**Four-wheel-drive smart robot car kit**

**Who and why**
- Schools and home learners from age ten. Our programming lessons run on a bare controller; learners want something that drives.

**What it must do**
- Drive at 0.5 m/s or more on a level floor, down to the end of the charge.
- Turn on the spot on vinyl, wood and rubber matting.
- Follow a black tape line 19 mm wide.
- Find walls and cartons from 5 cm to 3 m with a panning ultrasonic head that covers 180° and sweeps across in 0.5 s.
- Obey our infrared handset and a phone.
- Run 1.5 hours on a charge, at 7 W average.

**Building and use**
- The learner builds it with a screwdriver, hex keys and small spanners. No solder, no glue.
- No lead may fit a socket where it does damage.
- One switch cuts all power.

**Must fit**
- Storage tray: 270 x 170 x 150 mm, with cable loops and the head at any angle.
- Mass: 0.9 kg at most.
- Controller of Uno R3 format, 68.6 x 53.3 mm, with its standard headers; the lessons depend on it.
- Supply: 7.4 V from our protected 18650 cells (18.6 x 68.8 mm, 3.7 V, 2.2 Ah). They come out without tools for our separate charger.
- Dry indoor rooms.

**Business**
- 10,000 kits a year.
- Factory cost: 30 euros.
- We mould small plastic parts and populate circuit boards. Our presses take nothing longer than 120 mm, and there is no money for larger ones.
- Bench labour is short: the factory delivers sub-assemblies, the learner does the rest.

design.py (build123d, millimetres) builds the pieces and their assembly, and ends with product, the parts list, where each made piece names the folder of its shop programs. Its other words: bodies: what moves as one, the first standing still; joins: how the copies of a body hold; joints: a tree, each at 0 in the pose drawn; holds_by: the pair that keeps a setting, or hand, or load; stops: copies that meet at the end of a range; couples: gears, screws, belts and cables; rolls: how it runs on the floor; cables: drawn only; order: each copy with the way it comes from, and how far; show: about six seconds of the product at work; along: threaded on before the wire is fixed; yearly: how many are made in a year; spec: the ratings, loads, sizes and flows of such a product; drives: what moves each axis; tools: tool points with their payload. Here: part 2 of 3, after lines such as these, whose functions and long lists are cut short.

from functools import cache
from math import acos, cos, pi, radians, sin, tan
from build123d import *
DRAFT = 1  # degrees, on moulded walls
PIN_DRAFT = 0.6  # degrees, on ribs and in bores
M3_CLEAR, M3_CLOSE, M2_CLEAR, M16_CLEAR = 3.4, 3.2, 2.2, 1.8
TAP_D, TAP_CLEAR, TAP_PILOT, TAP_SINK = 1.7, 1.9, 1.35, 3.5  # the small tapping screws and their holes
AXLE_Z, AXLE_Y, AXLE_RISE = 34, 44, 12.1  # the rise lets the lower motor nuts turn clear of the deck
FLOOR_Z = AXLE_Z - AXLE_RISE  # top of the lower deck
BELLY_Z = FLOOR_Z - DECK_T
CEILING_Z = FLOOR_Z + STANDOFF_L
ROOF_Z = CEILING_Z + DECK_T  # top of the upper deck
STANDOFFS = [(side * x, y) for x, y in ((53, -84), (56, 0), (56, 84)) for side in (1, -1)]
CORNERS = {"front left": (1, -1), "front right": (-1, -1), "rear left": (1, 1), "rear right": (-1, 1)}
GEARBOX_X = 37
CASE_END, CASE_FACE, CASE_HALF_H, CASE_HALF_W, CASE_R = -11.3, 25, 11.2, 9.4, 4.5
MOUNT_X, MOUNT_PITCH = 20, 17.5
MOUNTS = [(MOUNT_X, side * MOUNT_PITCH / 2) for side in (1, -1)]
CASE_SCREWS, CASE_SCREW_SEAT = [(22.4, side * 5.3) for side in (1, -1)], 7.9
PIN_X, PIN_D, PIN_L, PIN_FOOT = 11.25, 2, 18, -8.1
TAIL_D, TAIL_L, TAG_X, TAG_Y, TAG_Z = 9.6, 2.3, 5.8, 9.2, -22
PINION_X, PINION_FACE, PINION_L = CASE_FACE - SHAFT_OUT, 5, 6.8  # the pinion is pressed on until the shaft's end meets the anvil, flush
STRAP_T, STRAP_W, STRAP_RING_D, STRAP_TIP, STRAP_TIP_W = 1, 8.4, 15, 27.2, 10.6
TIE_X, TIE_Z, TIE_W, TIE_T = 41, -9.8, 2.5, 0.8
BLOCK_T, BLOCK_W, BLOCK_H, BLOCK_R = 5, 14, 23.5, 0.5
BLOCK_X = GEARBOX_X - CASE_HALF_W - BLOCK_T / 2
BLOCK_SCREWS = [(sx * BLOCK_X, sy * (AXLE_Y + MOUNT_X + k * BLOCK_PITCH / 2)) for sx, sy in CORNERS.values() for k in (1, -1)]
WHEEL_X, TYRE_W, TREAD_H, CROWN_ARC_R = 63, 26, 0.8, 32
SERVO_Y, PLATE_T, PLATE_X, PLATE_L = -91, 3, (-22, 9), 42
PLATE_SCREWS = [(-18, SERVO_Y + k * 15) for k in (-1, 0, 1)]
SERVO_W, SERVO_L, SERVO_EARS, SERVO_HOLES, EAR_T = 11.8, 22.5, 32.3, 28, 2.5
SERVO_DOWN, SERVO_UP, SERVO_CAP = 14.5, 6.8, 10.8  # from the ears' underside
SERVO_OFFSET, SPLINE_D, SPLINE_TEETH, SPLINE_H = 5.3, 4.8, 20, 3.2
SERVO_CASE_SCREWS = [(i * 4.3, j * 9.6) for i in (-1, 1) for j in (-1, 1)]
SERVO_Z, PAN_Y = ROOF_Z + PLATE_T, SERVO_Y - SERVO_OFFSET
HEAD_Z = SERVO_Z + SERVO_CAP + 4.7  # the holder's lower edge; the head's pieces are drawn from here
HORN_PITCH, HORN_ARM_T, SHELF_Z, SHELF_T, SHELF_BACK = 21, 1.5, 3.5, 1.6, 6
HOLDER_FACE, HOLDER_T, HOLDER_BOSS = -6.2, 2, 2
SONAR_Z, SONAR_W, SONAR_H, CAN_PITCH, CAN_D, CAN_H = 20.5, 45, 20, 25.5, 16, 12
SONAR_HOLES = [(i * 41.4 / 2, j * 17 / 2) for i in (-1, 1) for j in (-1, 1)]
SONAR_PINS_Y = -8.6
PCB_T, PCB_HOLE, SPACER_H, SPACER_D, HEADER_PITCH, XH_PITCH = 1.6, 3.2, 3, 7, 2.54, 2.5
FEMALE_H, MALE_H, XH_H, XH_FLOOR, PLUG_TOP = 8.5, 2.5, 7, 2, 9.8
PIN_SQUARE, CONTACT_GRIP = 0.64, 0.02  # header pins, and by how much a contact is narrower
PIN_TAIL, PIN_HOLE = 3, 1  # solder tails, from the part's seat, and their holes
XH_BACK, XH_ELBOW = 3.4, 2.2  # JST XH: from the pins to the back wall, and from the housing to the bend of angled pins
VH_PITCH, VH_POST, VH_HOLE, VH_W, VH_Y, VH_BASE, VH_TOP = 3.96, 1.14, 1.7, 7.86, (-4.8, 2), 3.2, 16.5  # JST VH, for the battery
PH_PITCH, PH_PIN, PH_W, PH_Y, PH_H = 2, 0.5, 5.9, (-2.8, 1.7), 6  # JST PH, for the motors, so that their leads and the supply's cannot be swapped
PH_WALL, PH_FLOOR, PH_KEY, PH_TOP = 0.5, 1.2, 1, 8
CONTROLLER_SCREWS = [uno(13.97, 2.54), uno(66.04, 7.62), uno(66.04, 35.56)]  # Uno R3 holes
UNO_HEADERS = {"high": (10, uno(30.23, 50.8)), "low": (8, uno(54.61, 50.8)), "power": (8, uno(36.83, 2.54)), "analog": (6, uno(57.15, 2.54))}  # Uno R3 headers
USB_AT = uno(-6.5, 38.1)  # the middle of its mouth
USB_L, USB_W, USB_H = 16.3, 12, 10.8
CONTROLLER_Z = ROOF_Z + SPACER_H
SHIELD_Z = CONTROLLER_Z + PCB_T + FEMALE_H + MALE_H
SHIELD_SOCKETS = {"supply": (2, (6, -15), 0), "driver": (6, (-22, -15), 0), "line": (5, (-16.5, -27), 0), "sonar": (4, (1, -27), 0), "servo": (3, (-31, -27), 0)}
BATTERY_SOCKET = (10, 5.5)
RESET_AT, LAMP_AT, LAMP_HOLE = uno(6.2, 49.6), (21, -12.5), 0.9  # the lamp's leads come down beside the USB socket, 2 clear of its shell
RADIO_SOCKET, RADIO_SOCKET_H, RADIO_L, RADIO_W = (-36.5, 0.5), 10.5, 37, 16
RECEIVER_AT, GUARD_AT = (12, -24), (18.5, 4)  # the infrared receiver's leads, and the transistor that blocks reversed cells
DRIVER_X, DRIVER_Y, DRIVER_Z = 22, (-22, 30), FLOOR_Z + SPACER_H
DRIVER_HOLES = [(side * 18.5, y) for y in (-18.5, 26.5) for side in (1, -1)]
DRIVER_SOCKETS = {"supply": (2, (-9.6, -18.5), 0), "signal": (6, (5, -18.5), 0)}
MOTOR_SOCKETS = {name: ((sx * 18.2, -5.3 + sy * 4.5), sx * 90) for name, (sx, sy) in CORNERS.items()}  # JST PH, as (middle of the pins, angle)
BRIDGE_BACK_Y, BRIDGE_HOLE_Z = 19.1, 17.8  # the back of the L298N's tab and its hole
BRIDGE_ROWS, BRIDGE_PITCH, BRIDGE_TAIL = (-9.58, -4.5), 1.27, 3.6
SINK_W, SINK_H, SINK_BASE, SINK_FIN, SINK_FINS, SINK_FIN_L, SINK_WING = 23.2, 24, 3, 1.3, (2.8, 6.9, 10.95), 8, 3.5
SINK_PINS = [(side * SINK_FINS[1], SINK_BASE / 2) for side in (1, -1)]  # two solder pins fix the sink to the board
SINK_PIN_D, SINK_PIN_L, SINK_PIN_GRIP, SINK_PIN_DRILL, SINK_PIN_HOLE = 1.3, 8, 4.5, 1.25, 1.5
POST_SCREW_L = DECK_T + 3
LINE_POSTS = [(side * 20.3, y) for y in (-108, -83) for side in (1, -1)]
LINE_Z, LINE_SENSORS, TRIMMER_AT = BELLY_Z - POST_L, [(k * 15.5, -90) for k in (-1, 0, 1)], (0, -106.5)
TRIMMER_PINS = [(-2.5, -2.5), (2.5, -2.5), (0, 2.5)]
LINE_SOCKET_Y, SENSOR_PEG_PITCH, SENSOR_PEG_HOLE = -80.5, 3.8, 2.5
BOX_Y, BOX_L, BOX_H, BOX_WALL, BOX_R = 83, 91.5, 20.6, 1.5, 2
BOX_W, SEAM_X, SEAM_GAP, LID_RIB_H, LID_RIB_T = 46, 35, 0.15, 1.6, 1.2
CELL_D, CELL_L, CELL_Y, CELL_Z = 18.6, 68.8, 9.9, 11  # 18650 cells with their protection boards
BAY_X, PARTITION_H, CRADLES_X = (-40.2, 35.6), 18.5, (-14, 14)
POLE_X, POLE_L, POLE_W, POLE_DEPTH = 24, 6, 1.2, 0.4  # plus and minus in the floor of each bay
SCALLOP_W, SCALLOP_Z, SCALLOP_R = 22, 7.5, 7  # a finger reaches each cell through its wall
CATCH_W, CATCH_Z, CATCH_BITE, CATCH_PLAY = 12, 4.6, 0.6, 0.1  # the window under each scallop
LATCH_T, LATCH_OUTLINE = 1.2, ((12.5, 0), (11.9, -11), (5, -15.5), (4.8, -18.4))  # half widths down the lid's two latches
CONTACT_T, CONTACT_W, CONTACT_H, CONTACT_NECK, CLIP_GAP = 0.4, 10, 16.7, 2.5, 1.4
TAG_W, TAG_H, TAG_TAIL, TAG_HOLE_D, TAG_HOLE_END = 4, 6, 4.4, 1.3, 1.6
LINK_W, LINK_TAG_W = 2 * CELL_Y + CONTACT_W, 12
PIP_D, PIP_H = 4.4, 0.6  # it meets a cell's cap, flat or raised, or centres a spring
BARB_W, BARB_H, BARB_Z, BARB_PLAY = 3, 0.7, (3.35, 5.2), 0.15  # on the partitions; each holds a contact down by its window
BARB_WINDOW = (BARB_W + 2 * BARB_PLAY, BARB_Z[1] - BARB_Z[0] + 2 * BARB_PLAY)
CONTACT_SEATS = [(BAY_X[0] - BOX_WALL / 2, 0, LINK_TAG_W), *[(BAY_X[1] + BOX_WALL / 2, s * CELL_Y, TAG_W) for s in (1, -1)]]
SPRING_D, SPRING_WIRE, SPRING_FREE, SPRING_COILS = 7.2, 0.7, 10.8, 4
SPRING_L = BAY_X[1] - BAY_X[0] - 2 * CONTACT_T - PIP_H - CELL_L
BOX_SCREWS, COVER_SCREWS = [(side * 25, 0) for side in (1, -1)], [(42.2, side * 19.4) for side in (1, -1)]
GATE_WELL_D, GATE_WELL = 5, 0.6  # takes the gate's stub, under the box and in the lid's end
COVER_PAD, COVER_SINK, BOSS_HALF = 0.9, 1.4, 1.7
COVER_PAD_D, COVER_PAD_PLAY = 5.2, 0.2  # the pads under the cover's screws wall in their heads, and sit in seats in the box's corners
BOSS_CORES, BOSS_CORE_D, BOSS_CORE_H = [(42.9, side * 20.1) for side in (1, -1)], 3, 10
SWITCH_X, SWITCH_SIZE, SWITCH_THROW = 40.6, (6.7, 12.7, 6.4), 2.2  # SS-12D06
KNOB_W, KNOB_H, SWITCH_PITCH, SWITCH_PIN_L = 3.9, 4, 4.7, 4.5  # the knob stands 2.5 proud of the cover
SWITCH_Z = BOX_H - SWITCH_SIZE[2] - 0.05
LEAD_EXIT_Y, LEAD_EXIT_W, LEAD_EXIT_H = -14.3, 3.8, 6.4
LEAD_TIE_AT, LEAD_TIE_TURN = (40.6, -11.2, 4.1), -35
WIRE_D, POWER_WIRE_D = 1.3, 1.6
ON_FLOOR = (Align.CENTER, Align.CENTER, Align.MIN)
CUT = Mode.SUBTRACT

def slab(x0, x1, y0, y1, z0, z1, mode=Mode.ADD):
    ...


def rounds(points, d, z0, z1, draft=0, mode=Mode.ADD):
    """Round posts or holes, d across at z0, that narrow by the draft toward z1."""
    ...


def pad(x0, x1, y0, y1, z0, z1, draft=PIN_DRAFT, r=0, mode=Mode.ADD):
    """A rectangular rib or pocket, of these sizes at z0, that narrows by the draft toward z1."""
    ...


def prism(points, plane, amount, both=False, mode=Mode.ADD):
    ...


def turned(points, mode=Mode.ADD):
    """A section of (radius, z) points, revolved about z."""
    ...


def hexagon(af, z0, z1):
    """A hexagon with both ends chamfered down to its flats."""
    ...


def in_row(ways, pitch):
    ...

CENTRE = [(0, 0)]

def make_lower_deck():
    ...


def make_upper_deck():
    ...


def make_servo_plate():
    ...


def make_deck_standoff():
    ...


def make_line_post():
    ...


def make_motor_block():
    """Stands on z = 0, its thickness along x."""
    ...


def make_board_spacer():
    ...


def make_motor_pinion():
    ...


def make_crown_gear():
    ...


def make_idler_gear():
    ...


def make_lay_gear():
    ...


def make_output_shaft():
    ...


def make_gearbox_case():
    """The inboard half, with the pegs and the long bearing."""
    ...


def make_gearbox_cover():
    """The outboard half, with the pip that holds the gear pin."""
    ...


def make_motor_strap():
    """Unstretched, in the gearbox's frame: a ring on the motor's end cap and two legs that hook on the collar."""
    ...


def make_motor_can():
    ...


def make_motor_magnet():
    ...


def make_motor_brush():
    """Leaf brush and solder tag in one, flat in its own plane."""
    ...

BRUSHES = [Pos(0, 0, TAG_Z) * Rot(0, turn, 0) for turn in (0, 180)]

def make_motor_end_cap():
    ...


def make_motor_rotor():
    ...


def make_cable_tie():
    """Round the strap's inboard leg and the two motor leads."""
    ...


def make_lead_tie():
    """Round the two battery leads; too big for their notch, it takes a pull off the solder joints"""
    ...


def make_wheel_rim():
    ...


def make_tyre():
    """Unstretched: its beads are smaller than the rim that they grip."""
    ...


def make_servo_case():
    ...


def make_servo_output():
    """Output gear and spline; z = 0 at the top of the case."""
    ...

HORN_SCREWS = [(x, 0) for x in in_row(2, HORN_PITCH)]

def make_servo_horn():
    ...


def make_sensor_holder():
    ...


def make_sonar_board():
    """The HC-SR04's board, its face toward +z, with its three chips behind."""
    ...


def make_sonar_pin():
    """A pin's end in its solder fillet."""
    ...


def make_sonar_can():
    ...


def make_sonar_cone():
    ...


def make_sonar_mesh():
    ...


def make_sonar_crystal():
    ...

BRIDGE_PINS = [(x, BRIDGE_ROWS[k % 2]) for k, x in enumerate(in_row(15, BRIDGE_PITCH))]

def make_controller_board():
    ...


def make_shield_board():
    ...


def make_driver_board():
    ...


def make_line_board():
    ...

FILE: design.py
def square_pins(ways, pitch, z0, z1, mode=Mode.ADD, square=PIN_SQUARE):
    """A row of header pins, or the contacts that grip them."""
    side = square - CONTACT_GRIP * (mode == CUT)
    with Locations(*[(x, 0, z0) for x in in_row(ways, pitch)]):
        Box(side, side, z1 - z0, align=ON_FLOOR, mode=mode)


def xh_keys(ways):
    return [0] if ways == 2 else in_row(2, (ways - 1) * XH_PITCH)


def make_xh_socket(ways):
    """JST XH top-entry socket; origin on the board, in the middle of its pins."""
    l = (ways - 1) * XH_PITCH / 2
    with BuildPart() as socket:
        slab(-l - 2.45, l + 2.45, -XH_BACK, 2.35, 0, XH_H)
        slab(-l - 1.6, l + 1.6, -2.55, 1.55, XH_FLOOR, XH_H, CUT)
        for x in xh_keys(ways):
            slab(x - 0.75, x + 0.75, 1, 3, XH_FLOOR + 1, XH_H, CUT)
        square_pins(ways, XH_PITCH, XH_FLOOR, XH_H - 1)
    return socket.part


def make_xh_angled_socket(ways):
    """JST XH side-entry socket: the same housing, lying on its back wall."""
    with BuildPart() as socket:
        add(make_xh_socket(ways))
        square_pins(ways, XH_PITCH, -XH_ELBOW, 0)
        with Locations(*[(x, PIN_SQUARE / 2, -XH_ELBOW) for x in in_row(ways, XH_PITCH)]):
            Box(PIN_SQUARE, XH_BACK + PIN_SQUARE / 2, PIN_SQUARE, align=(Align.CENTER, Align.MAX, Align.CENTER))
        for x in in_row(2, (ways - 1) * XH_PITCH + 3.9):
            slab(x - 0.5, x + 0.5, -XH_BACK, 0.5, -2 * XH_ELBOW, 0)
    return socket.part


def make_xh_plug(ways):
    l = (ways - 1) * XH_PITCH / 2
    with BuildPart() as plug:
        slab(-l - 1.6, l + 1.6, -2.55, 1.55, XH_FLOOR, PLUG_TOP)
        slab(-l - 2.4, l + 2.4, -3.3, 1.55, PLUG_TOP - 0.9, PLUG_TOP)
        for x in xh_keys(ways):
            slab(x - 0.6, x + 0.6, 1.55, 2.2, XH_FLOOR + 1.5, PLUG_TOP)
        square_pins(ways, XH_PITCH, XH_FLOOR, XH_H - 0.5, CUT)
        for x in in_row(ways, XH_PITCH):
            slab(x - 0.9, x + 0.9, -1, 1, PLUG_TOP - 2, PLUG_TOP, CUT)
    return plug.part


def make_motor_socket():
    """JST PH two-way top-entry socket; origin on the board, between its pins."""
    with BuildPart() as socket:
        slab(-PH_W / 2, PH_W / 2, *PH_Y, 0, PH_H)
        slab(PH_WALL - PH_W / 2, PH_W / 2 - PH_WALL, PH_Y[0] + PH_WALL, PH_Y[1] - PH_WALL, PH_FLOOR, PH_H, CUT)
        slab(-PH_KEY / 2, PH_KEY / 2, 0, PH_Y[1], PH_FLOOR + 1, PH_H, CUT)
        square_pins(2, PH_PITCH, PH_FLOOR, PH_H - 1, square=PH_PIN)
    return socket.part


def make_motor_plug():
    """JST PH two-way housing with its key."""
    with BuildPart() as plug:
        slab(PH_WALL - PH_W / 2, PH_W / 2 - PH_WALL, PH_Y[0] + PH_WALL, PH_Y[1] - PH_WALL, PH_FLOOR, PH_TOP)
        slab(-PH_W / 2, PH_W / 2, *PH_Y, PH_TOP - 0.9, PH_TOP)
        slab(0.1 - PH_KEY / 2, PH_KEY / 2 - 0.1, 0, PH_Y[1], PH_FLOOR + 1.5, PH_TOP)
        square_pins(2, PH_PITCH, PH_FLOOR, PH_H - 0.5, CUT, PH_PIN)
        for x in in_row(2, PH_PITCH):
            slab(x - 0.75, x + 0.75, -0.9, 0.9, PH_TOP - 2, PH_TOP, CUT)
    return plug.part


def make_battery_socket():
    """JST VH top-entry header with its lock wall; origin on the board, between its posts."""
    with BuildPart() as socket:
        slab(-VH_W / 2, VH_W / 2, *VH_Y, 0, VH_BASE)
        slab(-2.73, 2.73, VH_Y[1], 3.7, 0, 8.5)
        square_pins(2, VH_PITCH, -3.7, 10.9, square=VH_POST)
    return socket.part


def make_battery_plug():
    """JST VH housing with its thumb lock."""
    with BuildPart() as plug:
        slab(-VH_W / 2, VH_W / 2, VH_Y[0], VH_Y[1] - 0.1, VH_BASE, VH_TOP)
        slab(-2.5, 2.5, VH_Y[1] - 0.1, 3.8, 10, 11.5)
        slab(-2.5, 2.5, 3.8, 5, 5, VH_TOP - 1)
        square_pins(2, VH_PITCH, VH_BASE, 11.5, CUT, VH_POST)
        for x in in_row(2, VH_PITCH):
            slab(x - 1.4, x + 1.4, -2.5, 1.2, VH_TOP - 3, VH_TOP, CUT)
    return plug.part


def make_female_header(ways, height=FEMALE_H):
    """2.54 mm socket strip for 0.64 mm square pins, its mouths up."""
    with BuildPart() as header:
        Box(ways * HEADER_PITCH, 2.5, height, align=ON_FLOOR)
        square_pins(ways, HEADER_PITCH, height - 6.5, height, CUT)
        square_pins(ways, HEADER_PITCH, -PIN_TAIL, 0)
    return header.part


def make_male_header(ways):
    with BuildPart() as header:
        Box(ways * HEADER_PITCH, 2.5, MALE_H, align=ON_FLOOR)
        square_pins(ways, HEADER_PITCH, -PIN_TAIL, MALE_H + 6)
        for x in in_row(ways - 1, HEADER_PITCH):
            rounds([(x, 1.25), (x, -1.25)], 0.6, 0, MALE_H, mode=CUT)
    return header.part


def make_infrared_receiver():
    """Lies on its back, its lens up; origin on the board, in the middle of its bent leads."""
    with BuildPart() as receiver:
        slab(1.5, 8.5, -3, 3, 0, 3)
        rounds([(5, 0)], 4.6, 3, 4.8)
        fillet(receiver.edges().group_by(Axis.Z)[-1], 1.5)
        with Locations(Rot(0, 0, 90)):
            square_pins(3, HEADER_PITCH, -PIN_TAIL, 1.5, square=0.5)
        for y in in_row(3, HEADER_PITCH):
            slab(-0.25, 2, y - 0.25, y + 0.25, 1, 1.5)
    return receiver.part


def make_radio_module():
    """Serial Bluetooth module; origin under its row of pins."""
    with BuildPart() as radio:
        slab(-3, RADIO_L - 3, -RADIO_W / 2, RADIO_W / 2, MALE_H, MALE_H + PCB_T)
        slab(5, RADIO_L - 5, -6.5, 6.5, MALE_H + PCB_T, MALE_H + PCB_T + 0.8)
        slab(12, 18, -3, 3, MALE_H + PCB_T, MALE_H + PCB_T + 1.7)
        slab(-1.25, 1.25, -3 * HEADER_PITCH, 3 * HEADER_PITCH, 0, MALE_H)
        with Locations(Rot(0, 0, 90)):
            square_pins(6, HEADER_PITCH, -6, MALE_H + PCB_T + 1.2)
    return radio.part


def make_usb_socket():
    """USB type B; origin on the board under its mouth, which faces +x."""
    with BuildPart() as usb:
        slab(-USB_L, 0, -USB_W / 2, USB_W / 2, 0, USB_H)
        fillet(usb.edges().filter_by(Axis.X).group_by(Axis.Z)[-1], 0.8)
        prism([(-4.2, 1.5), (4.2, 1.5), (4.2, 7.8), (2.7, 9.3), (-2.7, 9.3), (-4.2, 7.8)], Plane.YZ, -8.9, mode=CUT)
        slab(-8.9, -0.5, -2.8, 2.8, 3.8, 7)
        for s in (1, -1):  # latch windows and spring fingers
            for x, z in ((-13.8, 5.4), (-11, 2.8), (-11, 8)):
                slab(x - 0.6, x + 0.6, s * 5.6, s * 6, z - 0.7, z + 0.7, CUT)
            prism([(-9.5, 9.6), (-8, 7.8), (-2.5, 7.8), (-1, 9.6)], Plane.XZ.offset(s * 6), -s * 0.2, mode=CUT)
    return usb.part


def make_guard_transistor():
    """P-channel MOSFET in a DPAK case, its tab toward +y."""
    with BuildPart() as transistor:
        slab(-3.3, 3.3, -3, 3, 0, 2.3)
        slab(-2.6, 2.6, 2, 4, 0, 0.5)
        for x in (-2.3, 2.3):
            slab(x - 0.4, x + 0.4, -5.8, -2, 0, 0.5)
    return transistor.part


def make_reset_switch():
    with BuildPart() as switch:
        pad(-2.6, 2.6, -2.6, 2.6, 0, 2.3, 0, r=0.4)
        for y in (-1.9, 1.9):
            slab(-3.6, 3.6, y - 0.3, y + 0.3, 0, 0.3)
        rounds(CENTRE, 3, 2.3, 1.3, mode=CUT)
    return switch.part


def make_reset_key():
    with BuildPart() as key:
        rounds(CENTRE, 2.9, 1.3, 3.5)
        fillet(key.edges().group_by(Axis.Z)[-1], 0.3)
    return key.part


def make_power_lamp():
    """3 mm LED."""
    with BuildPart() as lamp:
        rounds(CENTRE, 3, 0, 5.2)
        fillet(lamp.edges().group_by(Axis.Z)[-1], 1.4)
        rounds(CENTRE, 3.8, 0, 1)
        with Locations(Rot(0, 0, 90)):
            square_pins(2, HEADER_PITCH, -PIN_TAIL, 0, square=0.5)
    return lamp.part


def make_bridge_chip():
    """L298N in its upright Multiwatt 15 case; origin on the board under the back of its tab."""
    with BuildPart() as chip:
        prism([(-10.1, 4), (10.1, 4), (10.1, 19), (8, 21.3), (-8, 21.3), (-10.1, 19)], Plane.XZ, 1.6)
        slab(-10.1, 10.1, -4.6, -1.6, 4, 14.6)
        for x, y in BRIDGE_PINS:
            prism([(-3.8, 4), (-3.8, 2.6), (y + 0.25, 1.8), (y + 0.25, -BRIDGE_TAIL), (y - 0.25, -BRIDGE_TAIL), (y - 0.25, 2.3), (-4.3, 3.1), (-4.3, 4)], Plane.YZ.offset(x), 0.35, both=True)
        with Locations(Plane.XZ * Pos(0, BRIDGE_HOLE_Z)):
            Cylinder(1.85, 4, mode=CUT)
    return chip.part


def heat_sink_section():
    points = [(0, 0), (SINK_W / 2 - SINK_FIN, 0), (SINK_W / 2 - SINK_FIN, -SINK_WING), (SINK_W / 2, -SINK_WING)]
    for k, x in enumerate(SINK_FINS[::-1]):
        points += [(x + SINK_FIN / 2, SINK_BASE)] * (k > 0) + [(x + SINK_FIN / 2, SINK_BASE + SINK_FIN_L), (x - SINK_FIN / 2, SINK_BASE + SINK_FIN_L), (x - SINK_FIN / 2, SINK_BASE)]
    return points[1:] + [(-x, y) for x, y in points[:0:-1]]


def make_heat_sink():
    with BuildPart() as sink:
        prism(heat_sink_section(), Plane.XY, SINK_H)
        with Locations(Plane.XZ * Pos(0, BRIDGE_HOLE_Z)):
            Cylinder(1.5, 2 * SINK_BASE, mode=CUT)
        rounds(SINK_PINS, SINK_PIN_DRILL, 0, SINK_PIN_GRIP, mode=CUT)
    return sink.part


def make_sink_pin():
    """Knurled above z = 0, where it is pressed to the bottom of its hole in the heat sink."""
    with BuildPart() as pin:
        rounds(CENTRE, SINK_PIN_D, SINK_PIN_GRIP - SINK_PIN_L, SINK_PIN_GRIP)
        chamfer(pin.edges().filter_by(GeomType.CIRCLE), 0.3)
        with Locations((0, 0, SINK_PIN_GRIP / 2)):
            with PolarLocations(SINK_PIN_D / 2, 10):
                Box(0.12, 0.12, SINK_PIN_GRIP - 1, rotation=(0, 0, 45), mode=CUT)
    return pin.part


def make_line_sensor():
    """TCRT5000 housing with its dark phototransistor."""
    with BuildPart() as sensor:
        pad(-5.1, 5.1, -2.9, 2.9, 0, 5, 0, r=1)
        slab(-0.3, 0.3, -2.4, 2.4, 5, 7)
        with Locations((-2.2, 0, 5.2)):
            Sphere(1.6)
        rounds([(2.2, 0)], 3.2, 3, 5, mode=CUT)
        rounds([(0, y) for y in in_row(2, SENSOR_PEG_PITCH)], SENSOR_PEG_HOLE - 0.6, 0, -PCB_T)
    return sensor.part


def make_line_emitter():
    with BuildPart() as emitter:
        rounds([(2.2, 0)], 3.2, 3, 6.8)
        fillet(emitter.edges().group_by(Axis.Z)[-1], 1.5)
    return emitter.part


def make_trimmer_body():
    with BuildPart() as body:
        slab(-3.3, 3.3, -3.2, 3.4, 4, 5.6)
        slab(-0.8, 0.8, -3.6, -3.2, 3.4, 5.6)
    return body.part


def make_trimmer_legs():
    with BuildPart() as legs:
        for x in (-2.1, 2.1):
            slab(x - 1, x + 1, -3.6, -3.2, 1.6, 4.4)
            slab(x - 1, x + 1, -3.6, -2.2, 1.2, 1.6)
            slab(x - 1, x + 1, -2.6, -2.2, 0, 1.2)
        slab(-3.1, 3.1, -3.2, 2.7, 3.6, 4)
        slab(-1, 1, 2.3, 2.7, 0, 3.6)
        for x, y in TRIMMER_PINS:
            slab(x - 0.4, x + 0.4, y - 0.1, y + 0.1, -PCB_T - 2, 0)
    return legs.part


def make_trimmer_knob():
    with BuildPart() as knob:
        rounds(CENTRE, 6, 5.6, 7, 8)
        slab(-2, 2, -0.4, 0.4, 6.2, 7, CUT)
        slab(-0.4, 0.4, -2, 2, 6.2, 7, CUT)
    return knob.part


# ---------------------------------------------------------------- battery box

INNER_X, INNER_Y = BOX_L / 2 - BOX_WALL, BOX_W / 2 - BOX_WALL  # at the rim


def box_notches(mode=CUT):
    """Openings through the floor: for the leads, under the lid's catches and under the contacts' barbs."""
    pad(INNER_X - 1, BOX_L / 2 + 1, LEAD_EXIT_Y - LEAD_EXIT_W / 2, LEAD_EXIT_Y + LEAD_EXIT_W / 2, 0, LEAD_EXIT_H, 3, mode=mode)
    for s in (1, -1):
        pad(-CATCH_W / 2, CATCH_W / 2, s * (INNER_Y - 1), s * (BOX_W / 2 + 1), 0, CATCH_Z, 3, mode=mode)
        for face, way in zip(BAY_X, (1, -1)):
            pad(face - way * 0.25, face + way * 1.3, s * CELL_Y - BARB_W / 2 - 0.2, s * CELL_Y + BARB_W / 2 + 0.2, 0, BARB_Z[0], 3, mode=mode)


def scallop(s):
    """The finger's way through the long wall on side s."""
    with BuildSketch(Plane.XZ.offset(-s * (INNER_Y - 1))) as outline:
        with Locations((0, BOX_H)):
            Trapezoid(SCALLOP_W, BOX_H - SCALLOP_Z, 87, rotation=180, align=(Align.CENTER, Align.MIN))
        fillet(outline.vertices().group_by(Axis.Y)[0], SCALLOP_R)
    return outline.sketch


def make_battery_box():
    x, y, floor = BOX_L / 2, BOX_W / 2, BOX_WALL
    with BuildPart() as cradles:
        for at in CRADLES_X:
            pad(at - 0.6, at + 0.6, -INNER_Y - 0.5, INNER_Y + 0.5, floor, 7)
        with Locations(*[Plane.YZ * Pos(s * CELL_Y, CELL_Z) for s in (1, -1)]):
            Cylinder(CELL_D / 2 + 0.03, BOX_L, mode=CUT)
    with BuildPart() as box:
        pad(-x, x, -y, y, BOX_H, 0, PIN_DRAFT, r=BOX_R)
        pad(-INNER_X, INNER_X, -INNER_Y, INNER_Y, BOX_H, floor, PIN_DRAFT, r=0.8, mode=CUT)
        add(cradles.part)
        for face, way in zip(BAY_X, (1, -1)):  # the partitions that the contacts clip on, with their barbs
            pad(face, face - way * BOX_WALL, -INNER_Y - 0.5, INNER_Y + 0.5, floor, BOX_H)
            barb = [(-0.5, BARB_Z[0]), (BARB_H, BARB_Z[0]), (BARB_H, BARB_Z[0] + 0.4), (-0.05, BARB_Z[1]), (-0.5, BARB_Z[1])]
            for s in (1, -1):
                prism([(face + way * out, z) for out, z in barb], Plane.XZ.offset(s * CELL_Y), BARB_W / 2, both=True)
        for at, middle, width in CONTACT_SEATS:  # a notch locates each contact
            slab(at - BOX_WALL, at + BOX_WALL, middle - width / 2 - 0.1, middle + width / 2 + 0.1, PARTITION_H, BOX_H, CUT)
        for s in (1, -1):  # seats for the switch
            end = s * SWITCH_SIZE[1] / 2
            pad(SWITCH_X - 0.6, INNER_X + 0.3, end + s * 0.2, end + s * 1.2, BOX_H - 0.5, floor, -PIN_DRAFT)
            pad(SWITCH_X - 0.6, INNER_X + 0.3, end - s * 0.9, end + s * 0.4, SWITCH_Z, floor, -PIN_DRAFT)
        for s, (screw_x, screw_y) in zip((1, -1), COVER_SCREWS):  # corner bosses for the switch cover, cored from below
            pad(screw_x - BOSS_HALF, INNER_X + 0.3, screw_y - s * BOSS_HALF, s * (INNER_Y + 0.3), BOX_H - COVER_PAD, floor, -PIN_DRAFT)
        rounds(COVER_SCREWS, COVER_PAD_D + COVER_PAD_PLAY, BOX_H, BOX_H - COVER_PAD, 2, CUT)
        rounds(COVER_SCREWS, TAP_PILOT + 0.05, BOX_H - COVER_PAD, BOX_H - 9, PIN_DRAFT, CUT)
        rounds(BOSS_CORES, BOSS_CORE_D, 0, BOSS_CORE_H, DRAFT, CUT)
        for s in (1, -1):
            extrude(scallop(s), BOX_WALL + 2, dir=(0, s, 0), mode=CUT)
        with BuildSketch(Plane.XY.offset(floor)):  # which way round the cells go
            with GridLocations(2 * POLE_X, 2 * CELL_Y, 2, 2):
                Rectangle(POLE_W, POLE_L)
            with Locations((POLE_X, -CELL_Y), (-POLE_X, CELL_Y)):
                Rectangle(POLE_L, POLE_W)
        extrude(amount=-POLE_DEPTH, mode=CUT)
        rounds(CENTRE, GATE_WELL_D + BOX_WALL, floor, floor + GATE_WELL, 45)
        rounds(CENTRE, GATE_WELL_D, 0, GATE_WELL, 45, CUT)
        rounds(BOX_SCREWS, M3_CLEAR, 0, floor, mode=CUT)
        box_notches()
    return box.part


def box_top(x0, x1):
    """This length of the rounded plate that lid and switch cover make together; it lies on z = 0."""
    with BuildPart() as top:
        pad(-BOX_L / 2, BOX_L / 2, -BOX_W / 2, BOX_W / 2, 0, BOX_WALL, DRAFT, r=BOX_R)
        fillet(top.edges().group_by(Axis.Z)[-1], 0.8)
        pad(x0, x1, -BOX_W, BOX_W, 0, 2 * BOX_WALL, DRAFT, mode=Mode.INTERSECT)
    return top.part


def latch_face(z):
    """The y of a latch's outer face, which runs down inside the wall."""
    return INNER_Y - 0.45 - z * tan(radians(PIN_DRAFT))


def latch_shape(s, section):
    """A section of (y, z) points, cut to the outline of the latch on side s."""
    half = [(LATCH_OUTLINE[0][0] + 0.1, BOX_WALL), *LATCH_OUTLINE]
    with BuildPart() as shape:
        prism([(s * y, z) for y, z in section], Plane.YZ, SCALLOP_W, both=True)
        prism([*half, *[(-x, z) for x, z in half[::-1]]], Plane.XZ, 2 * BOX_W, both=True, mode=Mode.INTERSECT)
    return shape.part


HOOK_Z = CATCH_Z - CATCH_PLAY - BOX_H  # the top of the latches' hooks, from the lid


def make_battery_lid():
    """Lies on z = 0. Its two latches close the scallops; thumb and finger pinch them there to lift it off."""
    tip, hook_y = LATCH_OUTLINE[-1][1], INNER_Y + (CATCH_Z - BOX_H) * tan(radians(PIN_DRAFT)) + CATCH_BITE
    latch = [(latch_face(0) - LATCH_T - 0.5, 0), (latch_face(0), 0), (latch_face(HOOK_Z), HOOK_Z), (hook_y, HOOK_Z), (hook_y - 0.05, HOOK_Z - 0.5),
             (latch_face(tip) - 0.3, tip), (latch_face(tip) - LATCH_T, tip), (latch_face(-0.8) - LATCH_T, -0.8)]
    with BuildPart() as lid:
        add(box_top(-BOX_L, SEAM_X - SEAM_GAP))
        for s in (1, -1):
            add(latch_shape(s, [(latch_face(0), 0), (BOX_W, 0), (BOX_W, BOX_WALL), (latch_face(BOX_WALL), BOX_WALL)]), mode=CUT)
            add(latch_shape(s, latch))
            for x0, x1 in ((-36, -16), (16, 32)):  # locating ribs
                pad(x0, x1, s * (INNER_Y - 0.1 - LID_RIB_T), s * (INNER_Y - 0.1), 0, -LID_RIB_H, DRAFT)
        pad(0.1 - INNER_X, 0.1 + LID_RIB_T - INNER_X, -15, 15, 0, -LID_RIB_H, DRAFT)
        pad(SEAM_X - SEAM_GAP - GATE_WELL, SEAM_X + 1, -GATE_WELL_D / 2, GATE_WELL_D / 2, 0, BOX_WALL, -DRAFT, r=0.5, mode=CUT)
    return lid.part


def make_switch_cover():
    """Lies on z = 0, and holds the switch down on its seats."""
    with BuildPart() as cover:
        add(box_top(SEAM_X, BOX_L))
        rounds(COVER_SCREWS, COVER_PAD_D, 0, -COVER_PAD, 2)
        rounds(COVER_SCREWS, TAP_SINK, BOX_WALL - COVER_SINK, BOX_WALL, -2, CUT)
        rounds(COVER_SCREWS, TAP_CLEAR, -COVER_PAD, BOX_WALL, mode=CUT)
        gap = KNOB_W / 2 + 0.5
        slab(SWITCH_X - gap, SWITCH_X + gap, -SWITCH_THROW / 2 - gap, SWITCH_THROW / 2 + gap, 0, BOX_WALL, CUT)
    return cover.part


def clip_contact(width, tag_w, poles, tail=0):
    """A plate on the cell's side (+x) with a pip and a barb's window at each pole, and a tag that is bent over the partition; z = 0 on the partition.
    The tag's tail stands off the wall, for a lead."""
    t, back = CONTACT_T, -CLIP_GAP - CONTACT_T
    foot = [(back, t - TAG_H), (-CLIP_GAP - tail, t - TAG_H), (-CLIP_GAP - tail, -TAG_H)] if tail else [(back, -TAG_H)]
    with BuildPart() as contact:
        with BuildSketch(Plane.XZ) as section:
            Polygon((0, -CONTACT_H), (t, -CONTACT_H), (t, t), (back, t), *foot, (-CLIP_GAP, -TAG_H), (-CLIP_GAP, 0), (0, 0), align=None)
            for r, corners in ((2 * t, [(t, t), (back, t), (-CLIP_GAP, -TAG_H)]), (t, [(0, 0), (-CLIP_GAP, 0), foot[0]])):
                fillet([v for v in section.vertices() for corner in corners[:3 if tail else 2] if (Vector(v) - Vector(corner)).length < 0.001], r)
        extrude(amount=tag_w / 2, both=True)
        with BuildSketch(Plane.YZ):
            with Locations((0, -CONTACT_H)):
                RectangleRounded(width, CONTACT_H - CONTACT_NECK, 1, align=(Align.CENTER, Align.MIN))
        extrude(amount=t)
        with BuildSketch(Plane.YZ):
            with Locations(*[(y, sum(BARB_Z) / 2 - PARTITION_H) for y in poles]):
                RectangleRounded(*BARB_WINDOW, 0.2)
        extrude(amount=t, mode=CUT)
        for face, mode in ((t, Mode.ADD), (0, CUT)):
            with Locations(*[Plane.YZ.offset(face) * Pos(y, CELL_Z - PARTITION_H) for y in poles]):
                Cone(PIP_D / 2 + PIP_H, PIP_D / 2, PIP_H, align=ON_FLOOR, mode=mode)
        if tail:
            rounds([(TAG_HOLE_END - CLIP_GAP - tail, 0)], TAG_HOLE_D, -TAG_H, t - TAG_H, mode=CUT)
    return contact.part


def make_cell_contact():
    return clip_contact(CONTACT_W, TAG_W, [0], TAG_TAIL)


def make_cell_link():
    return clip_contact(LINK_W, LINK_TAG_W, [-CELL_Y, CELL_Y])


def make_cell_spring():
    with BuildPart() as spring:
        rounds(CENTRE, SPRING_D, 0, SPRING_L)
        rounds(CENTRE, SPRING_D - 2 * SPRING_WIRE, 0, SPRING_L, mode=CUT)
    return spring.part


def make_cell():
    r = CELL_D / 2
    with BuildPart() as cell:
        turned([(0, 0), (r - 0.4, 0), (r, 0.5), (r, CELL_L - 1.7), (r - 0.4, CELL_L - 1.2), (3.3, CELL_L - 1.2), (3.3, CELL_L), (0, CELL_L)])
    return cell.part


def make_switch_body():
    w, l, h = SWITCH_SIZE
    with BuildPart() as body:
        Box(w, l, h, align=ON_FLOOR)
        slab(-2.6, 2.6, -4 - SWITCH_THROW / 2, 4 + SWITCH_THROW / 2, 2.5, h - 0.5, CUT)
        gap = KNOB_W / 2 + 0.1
        slab(-gap, gap, -gap - SWITCH_THROW / 2, gap + SWITCH_THROW / 2, 2.5, h, CUT)
        for y in in_row(3, SWITCH_PITCH):
            slab(-0.6, 0.6, y - 0.4, y + 0.4, -SWITCH_PIN_L, 0)
    return body.part


def make_switch_slider():
    h = SWITCH_SIZE[2]
    with BuildPart() as slider:
        slab(-2.55, 2.55, -4, 4, 2.55, h - 0.55)
        slab(-KNOB_W / 2, KNOB_W / 2, -KNOB_W / 2, KNOB_W / 2, h - 0.55, h + KNOB_H)
    return slider.part


# ---------------------------------------------------------------- standard parts

@cache
def make_cap_screw(length):
    """M3, with the head of ISO 4762."""
    with BuildPart() as screw:
        turned([(0, -length), (1.15, -length), (1.5, 0.36 - length), (1.5, 0), (2.75, 0), (2.75, 2.7), (2.5, 3), (0, 3)])
        with BuildSketch(Plane.XY.offset(3)):
            RegularPolygon(1.25, 6, major_radius=False)
        extrude(amount=-1.65, mode=CUT)
    return screw.part


@cache
def make_pan_screw(d, length, head_d, head_h, point=0):
    """Cross-recessed pan head; a tapping screw has a point."""
    tip = [(0.1 * d, -length), (d / 2, point - length)] if point else [(0.38 * d, -length), (d / 2, 0.12 * d - length)]
    with BuildPart() as screw:
        turned([(0, -length), *tip, (d / 2, 0), (head_d / 2, 0), (head_d / 2, head_h), (0, head_h)])
        fillet(screw.edges().group_by(Axis.Z)[-1], head_h / 2)
        slab(-0.26 * head_d, 0.26 * head_d, -0.06 * head_d, 0.06 * head_d, 0.45 * head_h, head_h, CUT)
        slab(-0.06 * head_d, 0.06 * head_d, -0.26 * head_d, 0.26 * head_d, 0.45 * head_h, head_h, CUT)
    return screw.part


@cache
def make_nut(d, af, height):
    """ISO 4032."""
    with BuildPart() as nut:
        hexagon(af, 0, height)
        rounds(CENTRE, d, 0, height, mode=CUT)
    return nut.part


def make_gear_pin():
    with BuildPart() as pin:
        rounds(CENTRE, PIN_D, 0, PIN_L)
        chamfer(pin.edges().filter_by(GeomType.CIRCLE), 0.2)
    return pin.part


# ---------------------------------------------------------------- places

FLIP = Rot(0, 180, 0)

GEARBOXES = [Plane((sx * GEARBOX_X, sy * AXLE_Y, AXLE_Z), x_dir=(0, sy, 0), z_dir=(sx, 0, 0)).location for sx, sy in CORNERS.values()]
MOTORS = [g * Plane((CASE_FACE, 0, 0), x_dir=(0, 1, 0), z_dir=(-1, 0, 0)).location for g in GEARBOXES]
WHEELS = [g * Pos(0, 0, WHEEL_X - GEARBOX_X) for g in GEARBOXES]
SERVO, HEAD = Pos(0, SERVO_Y, SERVO_Z), Pos(0, PAN_Y, HEAD_Z)
SERVO_SCREWS = [(0, y) for y in in_row(2, SERVO_HOLES)]
SONAR = HEAD * Pos(0, HOLDER_FACE - HOLDER_BOSS, SONAR_Z) * Rot(90, 0, 0)
SONAR_CANS = [SONAR * Pos(x, 0, PCB_T) for x in in_row(2, CAN_PITCH)]
CONTROLLER_TOP, SHIELD_TOP, DRIVER_TOP = (Pos(0, 0, z + PCB_T) for z in (CONTROLLER_Z, SHIELD_Z, DRIVER_Z))
LINE_BOARD = Pos(0, 0, LINE_Z) * FLIP
LINE_FACE = LINE_BOARD * Pos(0, 0, PCB_T)
BRIDGE = DRIVER_TOP * Pos(0, BRIDGE_BACK_Y)
BOX = Pos(0, BOX_Y, ROOF_Z)
SWITCH = BOX * Pos(SWITCH_X, 0, SWITCH_Z)
LEAD_TIE = BOX * Pos(*LEAD_TIE_AT) * Rot(0, 0, LEAD_TIE_TURN) * Rot(90, 0, 0)
RADIO = SHIELD_TOP * Pos(*RADIO_SOCKET)
BATTERY_PLUG = SHIELD_TOP * Pos(*BATTERY_SOCKET)
MOTOR_PLUGS = {name: DRIVER_TOP * Pos(*at) * Rot(0, 0, turn) for name, (at, turn) in MOTOR_SOCKETS.items()}
# Every XH socket, as (ways, place)
XH = {**{("driver", name): (ways, DRIVER_TOP * Pos(*at) * Rot(0, 0, turn)) for name, (ways, at, turn) in DRIVER_SOCKETS.items()},
      **{("shield", name): (ways, SHIELD_TOP * Pos(*at) * Rot(0, 0, turn)) for name, (ways, at, turn) in SHIELD_SOCKETS.items()},
      ("line", "signal"): (5, LINE_FACE * Pos(0, LINE_SOCKET_Y + XH_ELBOW, XH_BACK) * Rot(0, 0, 180) * Rot(90, 0, 0)),
      ("sonar", "signal"): (4, SONAR * Pos(0, SONAR_PINS_Y) * Rot(180, 0, 0))}


def xh_places(ways):
    return [place for n, place in XH.values() if n == ways]


def header_places(ways):
    return [Pos(*at) for n, at in UNO_HEADERS.values() if n == ways]


def copies(piece, places):
    return [place * piece for place in places]


def spots(points, z, turn=Rot(0, 0, 0), frame=Pos(0, 0, 0)):
    return [frame * Pos(x, y, z) * turn for x, y in points]


def in_gearboxes(*places):
    return [g * place for g in GEARBOXES for place in places]


if __name__ == "__main__":
    m3_nut, small_tapping = make_nut(3, 5.5, 2.4), make_pan_screw(TAP_D, 5, 3.2, 1.41, 1.36)
    box_screws = [(x, BOX_Y + y) for x, y in BOX_SCREWS]
    toward_plus, toward_minus = Rot(0, 90, 0), Rot(0, -90, 0)
    assembly = Compound(children=[
        Pos(0, 0, BELLY_Z) * make_lower_deck(),  # Lower deck-1
        Pos(0, 0, CEILING_Z) * make_upper_deck(),  # Upper deck-1
        *copies(make_deck_standoff(), spots(STANDOFFS, FLOOR_Z, Rot(0, 0, 10))),  # Deck standoff
        *copies(make_cap_screw(10), spots(STANDOFFS, BELLY_Z, FLIP) + spots(STANDOFFS, ROOF_Z)),  # Standoff screw
        *copies(make_gearbox_case(), GEARBOXES),  # Gearbox case
        *copies(make_gearbox_cover(), GEARBOXES),  # Gearbox cover
        *copies(make_pan_screw(TAP_D, 12, 3.2, 1.41, 1.36), in_gearboxes(*spots(CASE_SCREWS, CASE_SCREW_SEAT))),  # Case screw
        *copies(make_gear_pin(), in_gearboxes(Pos(PIN_X, 0, PIN_FOOT))),  # Gear pin
        *copies(make_crown_gear(), in_gearboxes(Pos(PIN_X, 0))),  # Crown gear
        *copies(make_idler_gear(), GEARBOXES),  # Idler gear
        *copies(make_lay_gear(), in_gearboxes(Pos(PIN_X, 0))),  # Lay gear
        *copies(make_output_shaft(), GEARBOXES),  # Output shaft
        *copies(make_motor_pinion(), in_gearboxes(Pos(PINION_X, 0) * toward_plus)),  # Motor pinion
        *copies(make_motor_can(), MOTORS),  # Motor can
        *copies(make_motor_magnet(), [m * Rot(0, 0, turn) for m in MOTORS for turn in (0, 180)]),  # Motor magnet
        *copies(make_motor_end_cap(), MOTORS),  # Motor end cap
        *copies(make_motor_brush(), [m * brush for m in MOTORS for brush in BRUSHES]),  # Motor brush
        *copies(make_motor_rotor(), MOTORS),  # Motor rotor
        *copies(make_motor_strap(), GEARBOXES),  # Motor strap
        *copies(make_cable_tie(), in_gearboxes(Pos(TIE_X, 0, TIE_Z))),  # Cable tie
        *copies(make_motor_block(), spots([(sx * BLOCK_X, sy * (AXLE_Y + MOUNT_X)) for sx, sy in CORNERS.values()], FLOOR_Z)),  # Motor block
        *copies(make_cap_screw(30), in_gearboxes(*spots(MOUNTS, CASE_HALF_W))),  # Motor screw
        *copies(m3_nut, in_gearboxes(*spots(MOUNTS, -CASE_HALF_W - BLOCK_T, FLIP))),  # Motor nut
        *copies(make_cap_screw(10), spots(BLOCK_SCREWS, BELLY_Z, FLIP)),  # Block screw
        *copies(make_wheel_rim(), WHEELS),  # Wheel rim
        *copies(make_tyre(), WHEELS),  # Tyre
        Pos(0, 0, DRIVER_Z) * make_driver_board(),  # Driver board-1
        BRIDGE * make_bridge_chip(),  # Bridge chip-1
        BRIDGE * make_heat_sink(),  # Heat sink-1
        *copies(make_sink_pin(), spots(SINK_PINS, 0, frame=BRIDGE)),  # Sink pin
        BRIDGE * Pos(0, -1.6, BRIDGE_HOLE_Z) * Rot(90, 0, 0) * make_cap_screw(6),  # Heat sink screw-1
        *copies(make_board_spacer(), spots(DRIVER_HOLES, FLOOR_Z) + spots(CONTROLLER_SCREWS, ROOF_Z)),  # Board spacer
        *copies(make_cap_screw(12), spots(DRIVER_HOLES, 0, frame=DRIVER_TOP) + spots(CONTROLLER_SCREWS, 0, frame=CONTROLLER_TOP)),  # Board screw
        *copies(m3_nut, spots(DRIVER_HOLES, BELLY_Z, FLIP) + spots(CONTROLLER_SCREWS, CEILING_Z, FLIP)),  # Board nut
        LINE_BOARD * make_line_board(),  # Line board-1
        *copies(make_line_post(), spots(LINE_POSTS, LINE_Z)),  # Line post
        *copies(make_cap_screw(POST_SCREW_L), spots(LINE_POSTS, FLOOR_Z)),  # Post screw
        *copies(m3_nut, spots(LINE_POSTS, LINE_Z - PCB_T, FLIP * Rot(0, 0, 30))),  # Post nut
        *copies(make_line_sensor(), spots(LINE_SENSORS, 0, frame=LINE_FACE)),  # Line sensor
        *copies(make_line_emitter(), spots(LINE_SENSORS, 0, frame=LINE_FACE)),  # Line emitter
        LINE_FACE * Pos(*TRIMMER_AT) * make_trimmer_legs(),  # Trimmer legs-1
        LINE_FACE * Pos(*TRIMMER_AT) * make_trimmer_body(),  # Trimmer body-1
        LINE_FACE * Pos(*TRIMMER_AT) * make_trimmer_knob(),  # Trimmer knob-1
        Pos(0, 0, CONTROLLER_Z) * make_controller_board(),  # Controller board-1
        CONTROLLER_TOP * Pos(*USB_AT) * make_usb_socket(),  # USB socket-1
        CONTROLLER_TOP * Pos(*RESET_AT) * make_reset_switch(),  # Reset switch-1
        CONTROLLER_TOP * Pos(*RESET_AT) * make_reset_key(),  # Reset key-1
        *copies(make_female_header(10), [CONTROLLER_TOP * at for at in header_places(10)]),  # Header socket 10 way
        *copies(make_female_header(8), [CONTROLLER_TOP * at for at in header_places(8)]),  # Header socket 8 way
        *copies(make_female_header(6), [CONTROLLER_TOP * at for at in header_places(6)]),  # Header socket 6 way
        Pos(0, 0, SHIELD_Z) * make_shield_board(),  # Shield board-1
        *copies(make_male_header(10), [Pos(0, 0, SHIELD_Z) * at * FLIP for at in header_places(10)]),  # Pin header 10 way
        *copies(make_male_header(8), [Pos(0, 0, SHIELD_Z) * at * FLIP for at in header_places(8)]),  # Pin header 8 way
        *copies(make_male_header(6), [Pos(0, 0, SHIELD_Z) * at * FLIP for at in header_places(6)]),  # Pin header 6 way
        SHIELD_TOP * Pos(*LAMP_AT) * make_power_lamp(),  # Power lamp-1
        SHIELD_TOP * Pos(*RECEIVER_AT) * make_infrared_receiver(),  # Infrared receiver-1
        SHIELD_TOP * Pos(*GUARD_AT) * make_guard_transistor(),  # Guard transistor-1
        RADIO * Rot(0, 0, 90) * make_female_header(6, RADIO_SOCKET_H),  # Radio socket-1
        RADIO * Pos(0, 0, RADIO_SOCKET_H) * make_radio_module(),  # Radio module-1
        BATTERY_PLUG * make_battery_socket(),  # Battery socket-1
        BATTERY_PLUG * make_battery_plug(),  # Battery plug-1
        *copies(make_motor_socket(), MOTOR_PLUGS.values()),  # Motor socket
        *copies(make_motor_plug(), MOTOR_PLUGS.values()),  # Motor plug
        *copies(make_xh_socket(2), xh_places(2)),  # Socket 2 way
        XH["shield", "servo"][1] * make_xh_socket(3),  # Socket 3 way-1
        *copies(make_xh_socket(4), xh_places(4)),  # Socket 4 way
        XH["shield", "line"][1] * make_xh_socket(5),  # Socket 5 way-1
        XH["line", "signal"][1] * make_xh_angled_socket(5),  # Angled socket-1
        *copies(make_xh_socket(6), xh_places(6)),  # Socket 6 way
        *copies(make_xh_plug(2), xh_places(2)),  # Plug 2 way
        XH["shield", "servo"][1] * make_xh_plug(3),  # Plug 3 way-1
        *copies(make_xh_plug(4), xh_places(4)),  # Plug 4 way
        *copies(make_xh_plug(5), xh_places(5)),  # Plug 5 way
        *copies(make_xh_plug(6), xh_places(6)),  # Plug 6 way
        BOX * make_battery_box(),  # Battery box-1
        BOX * Pos(0, 0, BOX_H) * make_battery_lid(),  # Battery lid-1
        *copies(make_pan_screw(3, 10, 5.6, 2.4), spots(box_screws, ROOF_Z + BOX_WALL)),  # Box screw
        *copies(m3_nut, spots(box_screws, CEILING_Z, FLIP)),  # Box nut
        BOX * Pos(0, 0, BOX_H) * make_switch_cover(),  # Switch cover-1
        *copies(small_tapping, spots(COVER_SCREWS, BOX_H + BOX_WALL - COVER_SINK, frame=BOX)),  # Cover screw
        BOX * Pos(BAY_X[0], 0, PARTITION_H) * make_cell_link(),  # Cell link-1
        *copies(make_cell_contact(), spots([(BAY_X[1], -CELL_Y), (BAY_X[1], CELL_Y)], PARTITION_H, Rot(0, 0, 180), BOX)),  # Cell contact
        *copies(make_cell_spring(), [BOX * Pos(BAY_X[0] + CONTACT_T, -CELL_Y, CELL_Z) * toward_plus, BOX * Pos(BAY_X[1] - CONTACT_T, CELL_Y, CELL_Z) * toward_minus]),  # Cell spring
        *copies(make_cell(), [BOX * Pos(BAY_X[0] + CONTACT_T + SPRING_L, -CELL_Y, CELL_Z) * toward_plus, BOX * Pos(BAY_X[1] - CONTACT_T - SPRING_L, CELL_Y, CELL_Z) * toward_minus]),  # Cell 3.7 V 2.2 Ah
        SWITCH * make_switch_body(),  # Power switch-1
        SWITCH * Pos(0, -SWITCH_THROW / 2) * make_switch_slider(),  # Switch slider-1
        LEAD_TIE * make_lead_tie(),  # Lead tie-1
        Pos(0, SERVO_Y, ROOF_Z) * make_servo_plate(),  # Servo plate-1
        *copies(make_cap_screw(10), spots(PLATE_SCREWS, SERVO_Z)),  # Plate screw
        *copies(m3_nut, spots(PLATE_SCREWS, CEILING_Z, FLIP)),  # Plate nut
        SERVO * make_servo_case(),  # Servo case-1
        SERVO * Pos(0, -SERVO_OFFSET, SERVO_CAP) * make_servo_output(),  # Servo output-1
        *copies(make_pan_screw(1, 13, 2.2, 0.9), spots(SERVO_CASE_SCREWS, -SERVO_DOWN, FLIP, SERVO)),  # Servo case screw
        *copies(make_pan_screw(2, 10, 4, 1.6), spots(SERVO_SCREWS, EAR_T, frame=SERVO)),  # Servo screw
        *copies(make_nut(2, 4, 1.6), spots(SERVO_SCREWS, -PLATE_T, FLIP, SERVO)),  # Servo nut
        HEAD * make_servo_horn(),  # Servo horn-1
        HEAD * small_tapping,  # Horn screw-1
        HEAD * make_sensor_holder(),  # Sensor holder-1
        *copies(small_tapping, spots(HORN_SCREWS, SHELF_Z + SHELF_T, frame=HEAD)),  # Holder screw
        SONAR * make_sonar_board(),  # Ultrasonic sensor-1
        *copies(make_sonar_can(), SONAR_CANS),  # Transducer can
        *copies(make_sonar_cone(), SONAR_CANS),  # Transducer cone
        *copies(make_sonar_mesh(), [can * Rot(0, 0, turn) for can, turn in zip(SONAR_CANS, (35, 0))]),  # Transducer mesh
        SONAR * Pos(0, 7.3, PCB_T) * make_sonar_crystal(),  # Sensor crystal-1
        *copies(make_sonar_pin(), spots([(x, SONAR_PINS_Y) for x in in_row(4, XH_PITCH)], PCB_T, frame=SONAR)),  # Sensor pin
        *copies(make_pan_screw(1.6, 8, 3.2, 1.3), spots(SONAR_HOLES, PCB_T, frame=SONAR)),  # Sensor screw
        *copies(make_nut(1.6, 3.2, 1.3), spots(SONAR_HOLES, -HOLDER_BOSS - HOLDER_T, FLIP, SONAR)),  # Sensor nut
    ])


# ---------------------------------------------------------------- wiring

UP, DOWN = Vector(0, 0, 1), Vector(0, 0, -1)


def point(place, *at):
    return (place * Pos(*at)).position


def heading(place, *way):
    return point(place, *way) - place.position


def wire(colour, points, start, end, last="chassis", d=WIRE_D):
    """One lead through these points; it leaves and arrives in the directions given."""
    points = [Vector(p) for p in points]
    ways = [Vector(start), *[(c - b).normalized() + (b - a).normalized() for a, b, c in zip(points, points[1:], points[2:])], Vector(end)]
    bodies = ["chassis"] * (len(points) - 1) + [last]
    return {"d": d, "finish": colour + " plastic",
            "through": [[body, [round(v, 2) for v in p], [round(v, 3) for v in way.normalized()]] for body, p, way in zip(bodies, points, ways)]}


def pins(socket):
    """Where the leads leave a plug, from -x to +x."""
    ways, place = XH[socket]
    return sorted((point(place, x, 0, PLUG_TOP - 1) for x in in_row(ways, XH_PITCH)), key=lambda p: (round(p.X, 2), p.Y))


def harness(colours, starts, route, ends, start=UP, end=DOWN, last="chassis", d=WIRE_D):
    """Leads side by side; route lists the middle of the bundle and the step from lead to lead."""
    return [wire(colour, [a, *[Vector(p) + Vector(step) * k for p, step in route], b], start, end, last, d)
            for colour, k, a, b in zip(colours, in_row(len(colours), 1), starts, ends)]


def motor_leads(name, gearbox):
    sx, sy = CORNERS[name]
    leads = []
    for colour, side in (("black", 1), ("red", -1)):
        plug, k = point(MOTOR_PLUGS[name], side * PH_PITCH / 2, 0, PH_TOP - 1), side * 0.7
        near = [(CASE_FACE - TAG_Z, side * TAG_X, -TAG_Y - 0.3), (TIE_X, side * 2.6, TIE_Z - STRAP_T / 2), (35, k, -11.9), (25, k, -16.6)]
        far = [(sx * 17 + k, sy * 52, 41), (sx * 15.5 + k, sy * 33, 51), (plug.X + k, plug.Y + sy * 7, 50.5)]
        leads.append(wire(colour, [*[point(gearbox, *p) for p in near], *far, plug], heading(gearbox, -1, -side * 0.5, -0.5), DOWN))
    return leads


SIDE_BY_SIDE, STACKED = (WIRE_D + 0.05, 0, 0), (0, 0, WIRE_D + 0.05)
POWER_PITCH = POWER_WIRE_D + 0.05
POWER_PAIR = (POWER_PITCH, 0, 0)
BATTERY_ARC = [((50.5, 61, 69.4), (0, 0, POWER_PITCH)), ((47.5, 45, 68), POWER_PAIR), ((46.5, 30, 67.4), POWER_PAIR), ((46.8, 15, 68.4), POWER_PAIR), ((48.3, 4.5, 76), POWER_PAIR),
               ((42, 3, 88.5), (1.4, 0, 0.95)), ((32, 3.5, 95.8), (0.85, 0, 1.45)), ((22, 4.2, 101.4), (0.85, 0, 1.45)), ((14, 5, 105.5), (-0.9, 0, 1.9))]


def battery_lead(colour, k, inside, start):
    tied = [point(LEAD_TIE, along, k * POWER_PITCH, 0) for along in (-1.3, 6.5)]
    arc = [Vector(p) + Vector(step) * k for p, step in BATTERY_ARC]
    return wire(colour, [*[point(BOX, *p) for p in inside], *tied, *arc, point(BATTERY_PLUG, -k * VH_PITCH, -0.6, VH_TOP - 2)], start, DOWN, d=POWER_WIRE_D)


def switch_pin(k):
    return SWITCH_X, k * SWITCH_PITCH, SWITCH_Z - SWITCH_PIN_L + 0.3


def contact_tail(side):
    return BAY_X[1] + CLIP_GAP + TAG_TAIL - TAG_HOLE_END, side * CELL_Y, PARTITION_H - TAG_H - 0.2


# Supply rails
#   7.4 V, 4 A at most: two protected 18650 cells in series, the 6 A slide switch in the plus lead, an AWG 20 pair to the shield's 10 A VH socket
#   behind that socket and ahead of both fuses, a P-channel transistor of 0.03 ohm in the plus line blocks reversed cells
#   the car does not charge its cells: they come out and go in the kit's separate charger
#   7.4 V motor rail, 0.8 A driving and 3.2 A at a start or with all four motors stalled: a resettable fuse on the shield, an AWG 22 pair with 3 A XH plugs, the driver;
#     the fuse holds 1.6 A, passes starts and turns, and is sure to open from 2.8 A, so a stall ends before plugs or heat sink are hot; the driver's low-drop LF50 gives its logic 5 V, 40 mA
#   5 V, 0.8 A: the shield's 2 A step-down converter, for servo, ultrasonic module, line board, radio and infrared receiver; it branches off ahead of the motor fuse,
#     through a 1.1 A fuse and a Schottky diode, and holds 5 V down to 5.8 V behind the transistor; the controller has its own regulator on the same branch, VIN
# Loads and inputs
#   right motors, 0.8 A each at stall and wired alike: L298N bridge A (ENA D5, IN1 D7, IN2 D8), a pair of leads with a 2 A PH plug each; left motors: bridge B (ENB D6, IN3 D9, IN4 D11)
#   the six bridge inputs: six-way cable from the shield; servo, 0.6 A at stall: D3, its own three-way lead
#   ultrasonic module: A5 trigger, A4 echo, four-way cable; line sensors: D2, D4, D10, five-way cable; infrared: D12; radio: D0, D1
CABLES = [
    *[lead for name, gearbox in zip(CORNERS, GEARBOXES) for lead in motor_leads(name, gearbox)],
    *harness(["black"] * 6, pins(("shield", "driver")),
             [((-23, -16, 112), (1.9, 0, 0)), ((-18.5, -32, 129), (1.1, 0, 1.1)), ((-10.5, -50, 118.5), (1.1, 0, 0.8)), ((-2, -58.5, 100), SIDE_BY_SIDE),
              ((-1, -59, 66), SIDE_BY_SIDE), ((-2, -52, 54), SIDE_BY_SIDE), ((2, -38, 50), SIDE_BY_SIDE), ((5, -25, 48), (1.8, 0, 0))], pins(("driver", "signal"))),
    *harness(["red"] + ["black"] * 4, pins(("shield", "line")),
             [((-19.5, -28, 110), (1.8, 0, 0)), ((-21.5, -38, 123), (1.2, 0, 0.6)), ((-11, -51, 114), (1.1, 0, 0.8)), ((-1, -55, 95), SIDE_BY_SIDE),
              ((1, -55, 66), SIDE_BY_SIDE), ((4.5, -60, 52), SIDE_BY_SIDE), ((7, -61, 37), (1.5, 0, 0)), ((4.6, -58, 22), SIDE_BY_SIDE), ((1.6, -61, 11.5), (2, 0, 0))],
             pins(("line", "signal")), end=(0, -1, 0)),
    *harness(["black", "red"], pins(("shield", "supply")),
             [(p, POWER_PAIR) for p in ((6, -18, 106), (3, -35, 114), (0.5, -50.5, 96), (-2, -51.5, 66), (-8, -42, 55), (-10, -25, 51))],
             pins(("driver", "supply")), d=POWER_WIRE_D),
    *harness(["red"] + ["black"] * 3, pins(("shield", "sonar")),  # its loop behind the head is the slack for panning
             [((4, -28.5, 103), (1.9, 0, 0)), ((14, -38, 113), (1.8, 0, 0)), ((21, -55, 114), (1.5, 0, 0)), ((15, -72, 107), (1.7, 0, 0)), ((3, -84, 98.5), (1.8, 0, 0))],
             pins(("sonar", "signal")), end=(0, -1, 0), last="head"),
    *harness(["brown", "red", "orange"], [point(SERVO, x, 1.5 - SERVO_L / 2, 1.6 - SERVO_DOWN) for x in in_row(3, WIRE_D + 0.05)[::-1]],
             [((0, -105.5, 55.8), (-1.2, 0, 0.6)), ((2.1, -110.4, 55), (-0.7, -0.5, 1.1)), ((7, -112.2, 54.4), (0, -0.4, 1.3)), ((11.4, -109.6, 54.5), STACKED), ((12.6, -103.5, 55.2), STACKED),
              ((11, -90, 58), STACKED), ((8, -74, 55.5), (1, 0, 0.9)), ((1, -63.5, 64), SIDE_BY_SIDE),
              ((0, -63, 100), SIDE_BY_SIDE), ((-2.5, -62, 114), (1.2, 0, -0.6)), ((-7, -55.5, 120), (1, 0, -0.9)), ((-13, -48, 115), (1, 0, -0.9)), ((-21, -41, 110), (1.35, 0, 0)), ((-27, -33, 108), (1.8, 0, 0))],
             pins(("shield", "servo")), start=(0, -1, 0)),
    battery_lead("red", 0.5, [switch_pin(0), (38.4, -6.5, 5.6)], (-0.3, -0.6, -1)),
    battery_lead("black", -0.5, [contact_tail(1), (38.4, 6.5, 6), (38.3, -6.5, 3.3)], (-0.2, -0.1, -1)),
    wire("red", [point(BOX, *p) for p in (contact_tail(-1), (38.6, -7, 10.6), switch_pin(-1))], (-0.6, 0.6, -0.6), (1, 0.5, -0.1), d=POWER_WIRE_D),
]


# ---------------------------------------------------------------- the product

def named(piece, first, last=None):
    return [f"{piece}-{k}" for k in range(first, (last or first) + 1)]


def xh_name(kind, socket):
    ways = XH[socket][0]
    if (kind, socket[0]) == ("Socket", "line"):
        return "Angled socket-1"
    return f"{kind} {ways} way-{[key for key in XH if XH[key][0] == ways].index(socket) + 1}"


def xh_on(kind, board):
    return [xh_name(kind, socket) for socket in XH if socket[0] == board]


def put(pieces, way=None, travel=30, **more):
    return {"put": pieces if isinstance(pieces, list) else [pieces], **({"from": list(way), "travel": travel} if way is not None else {}), **more}
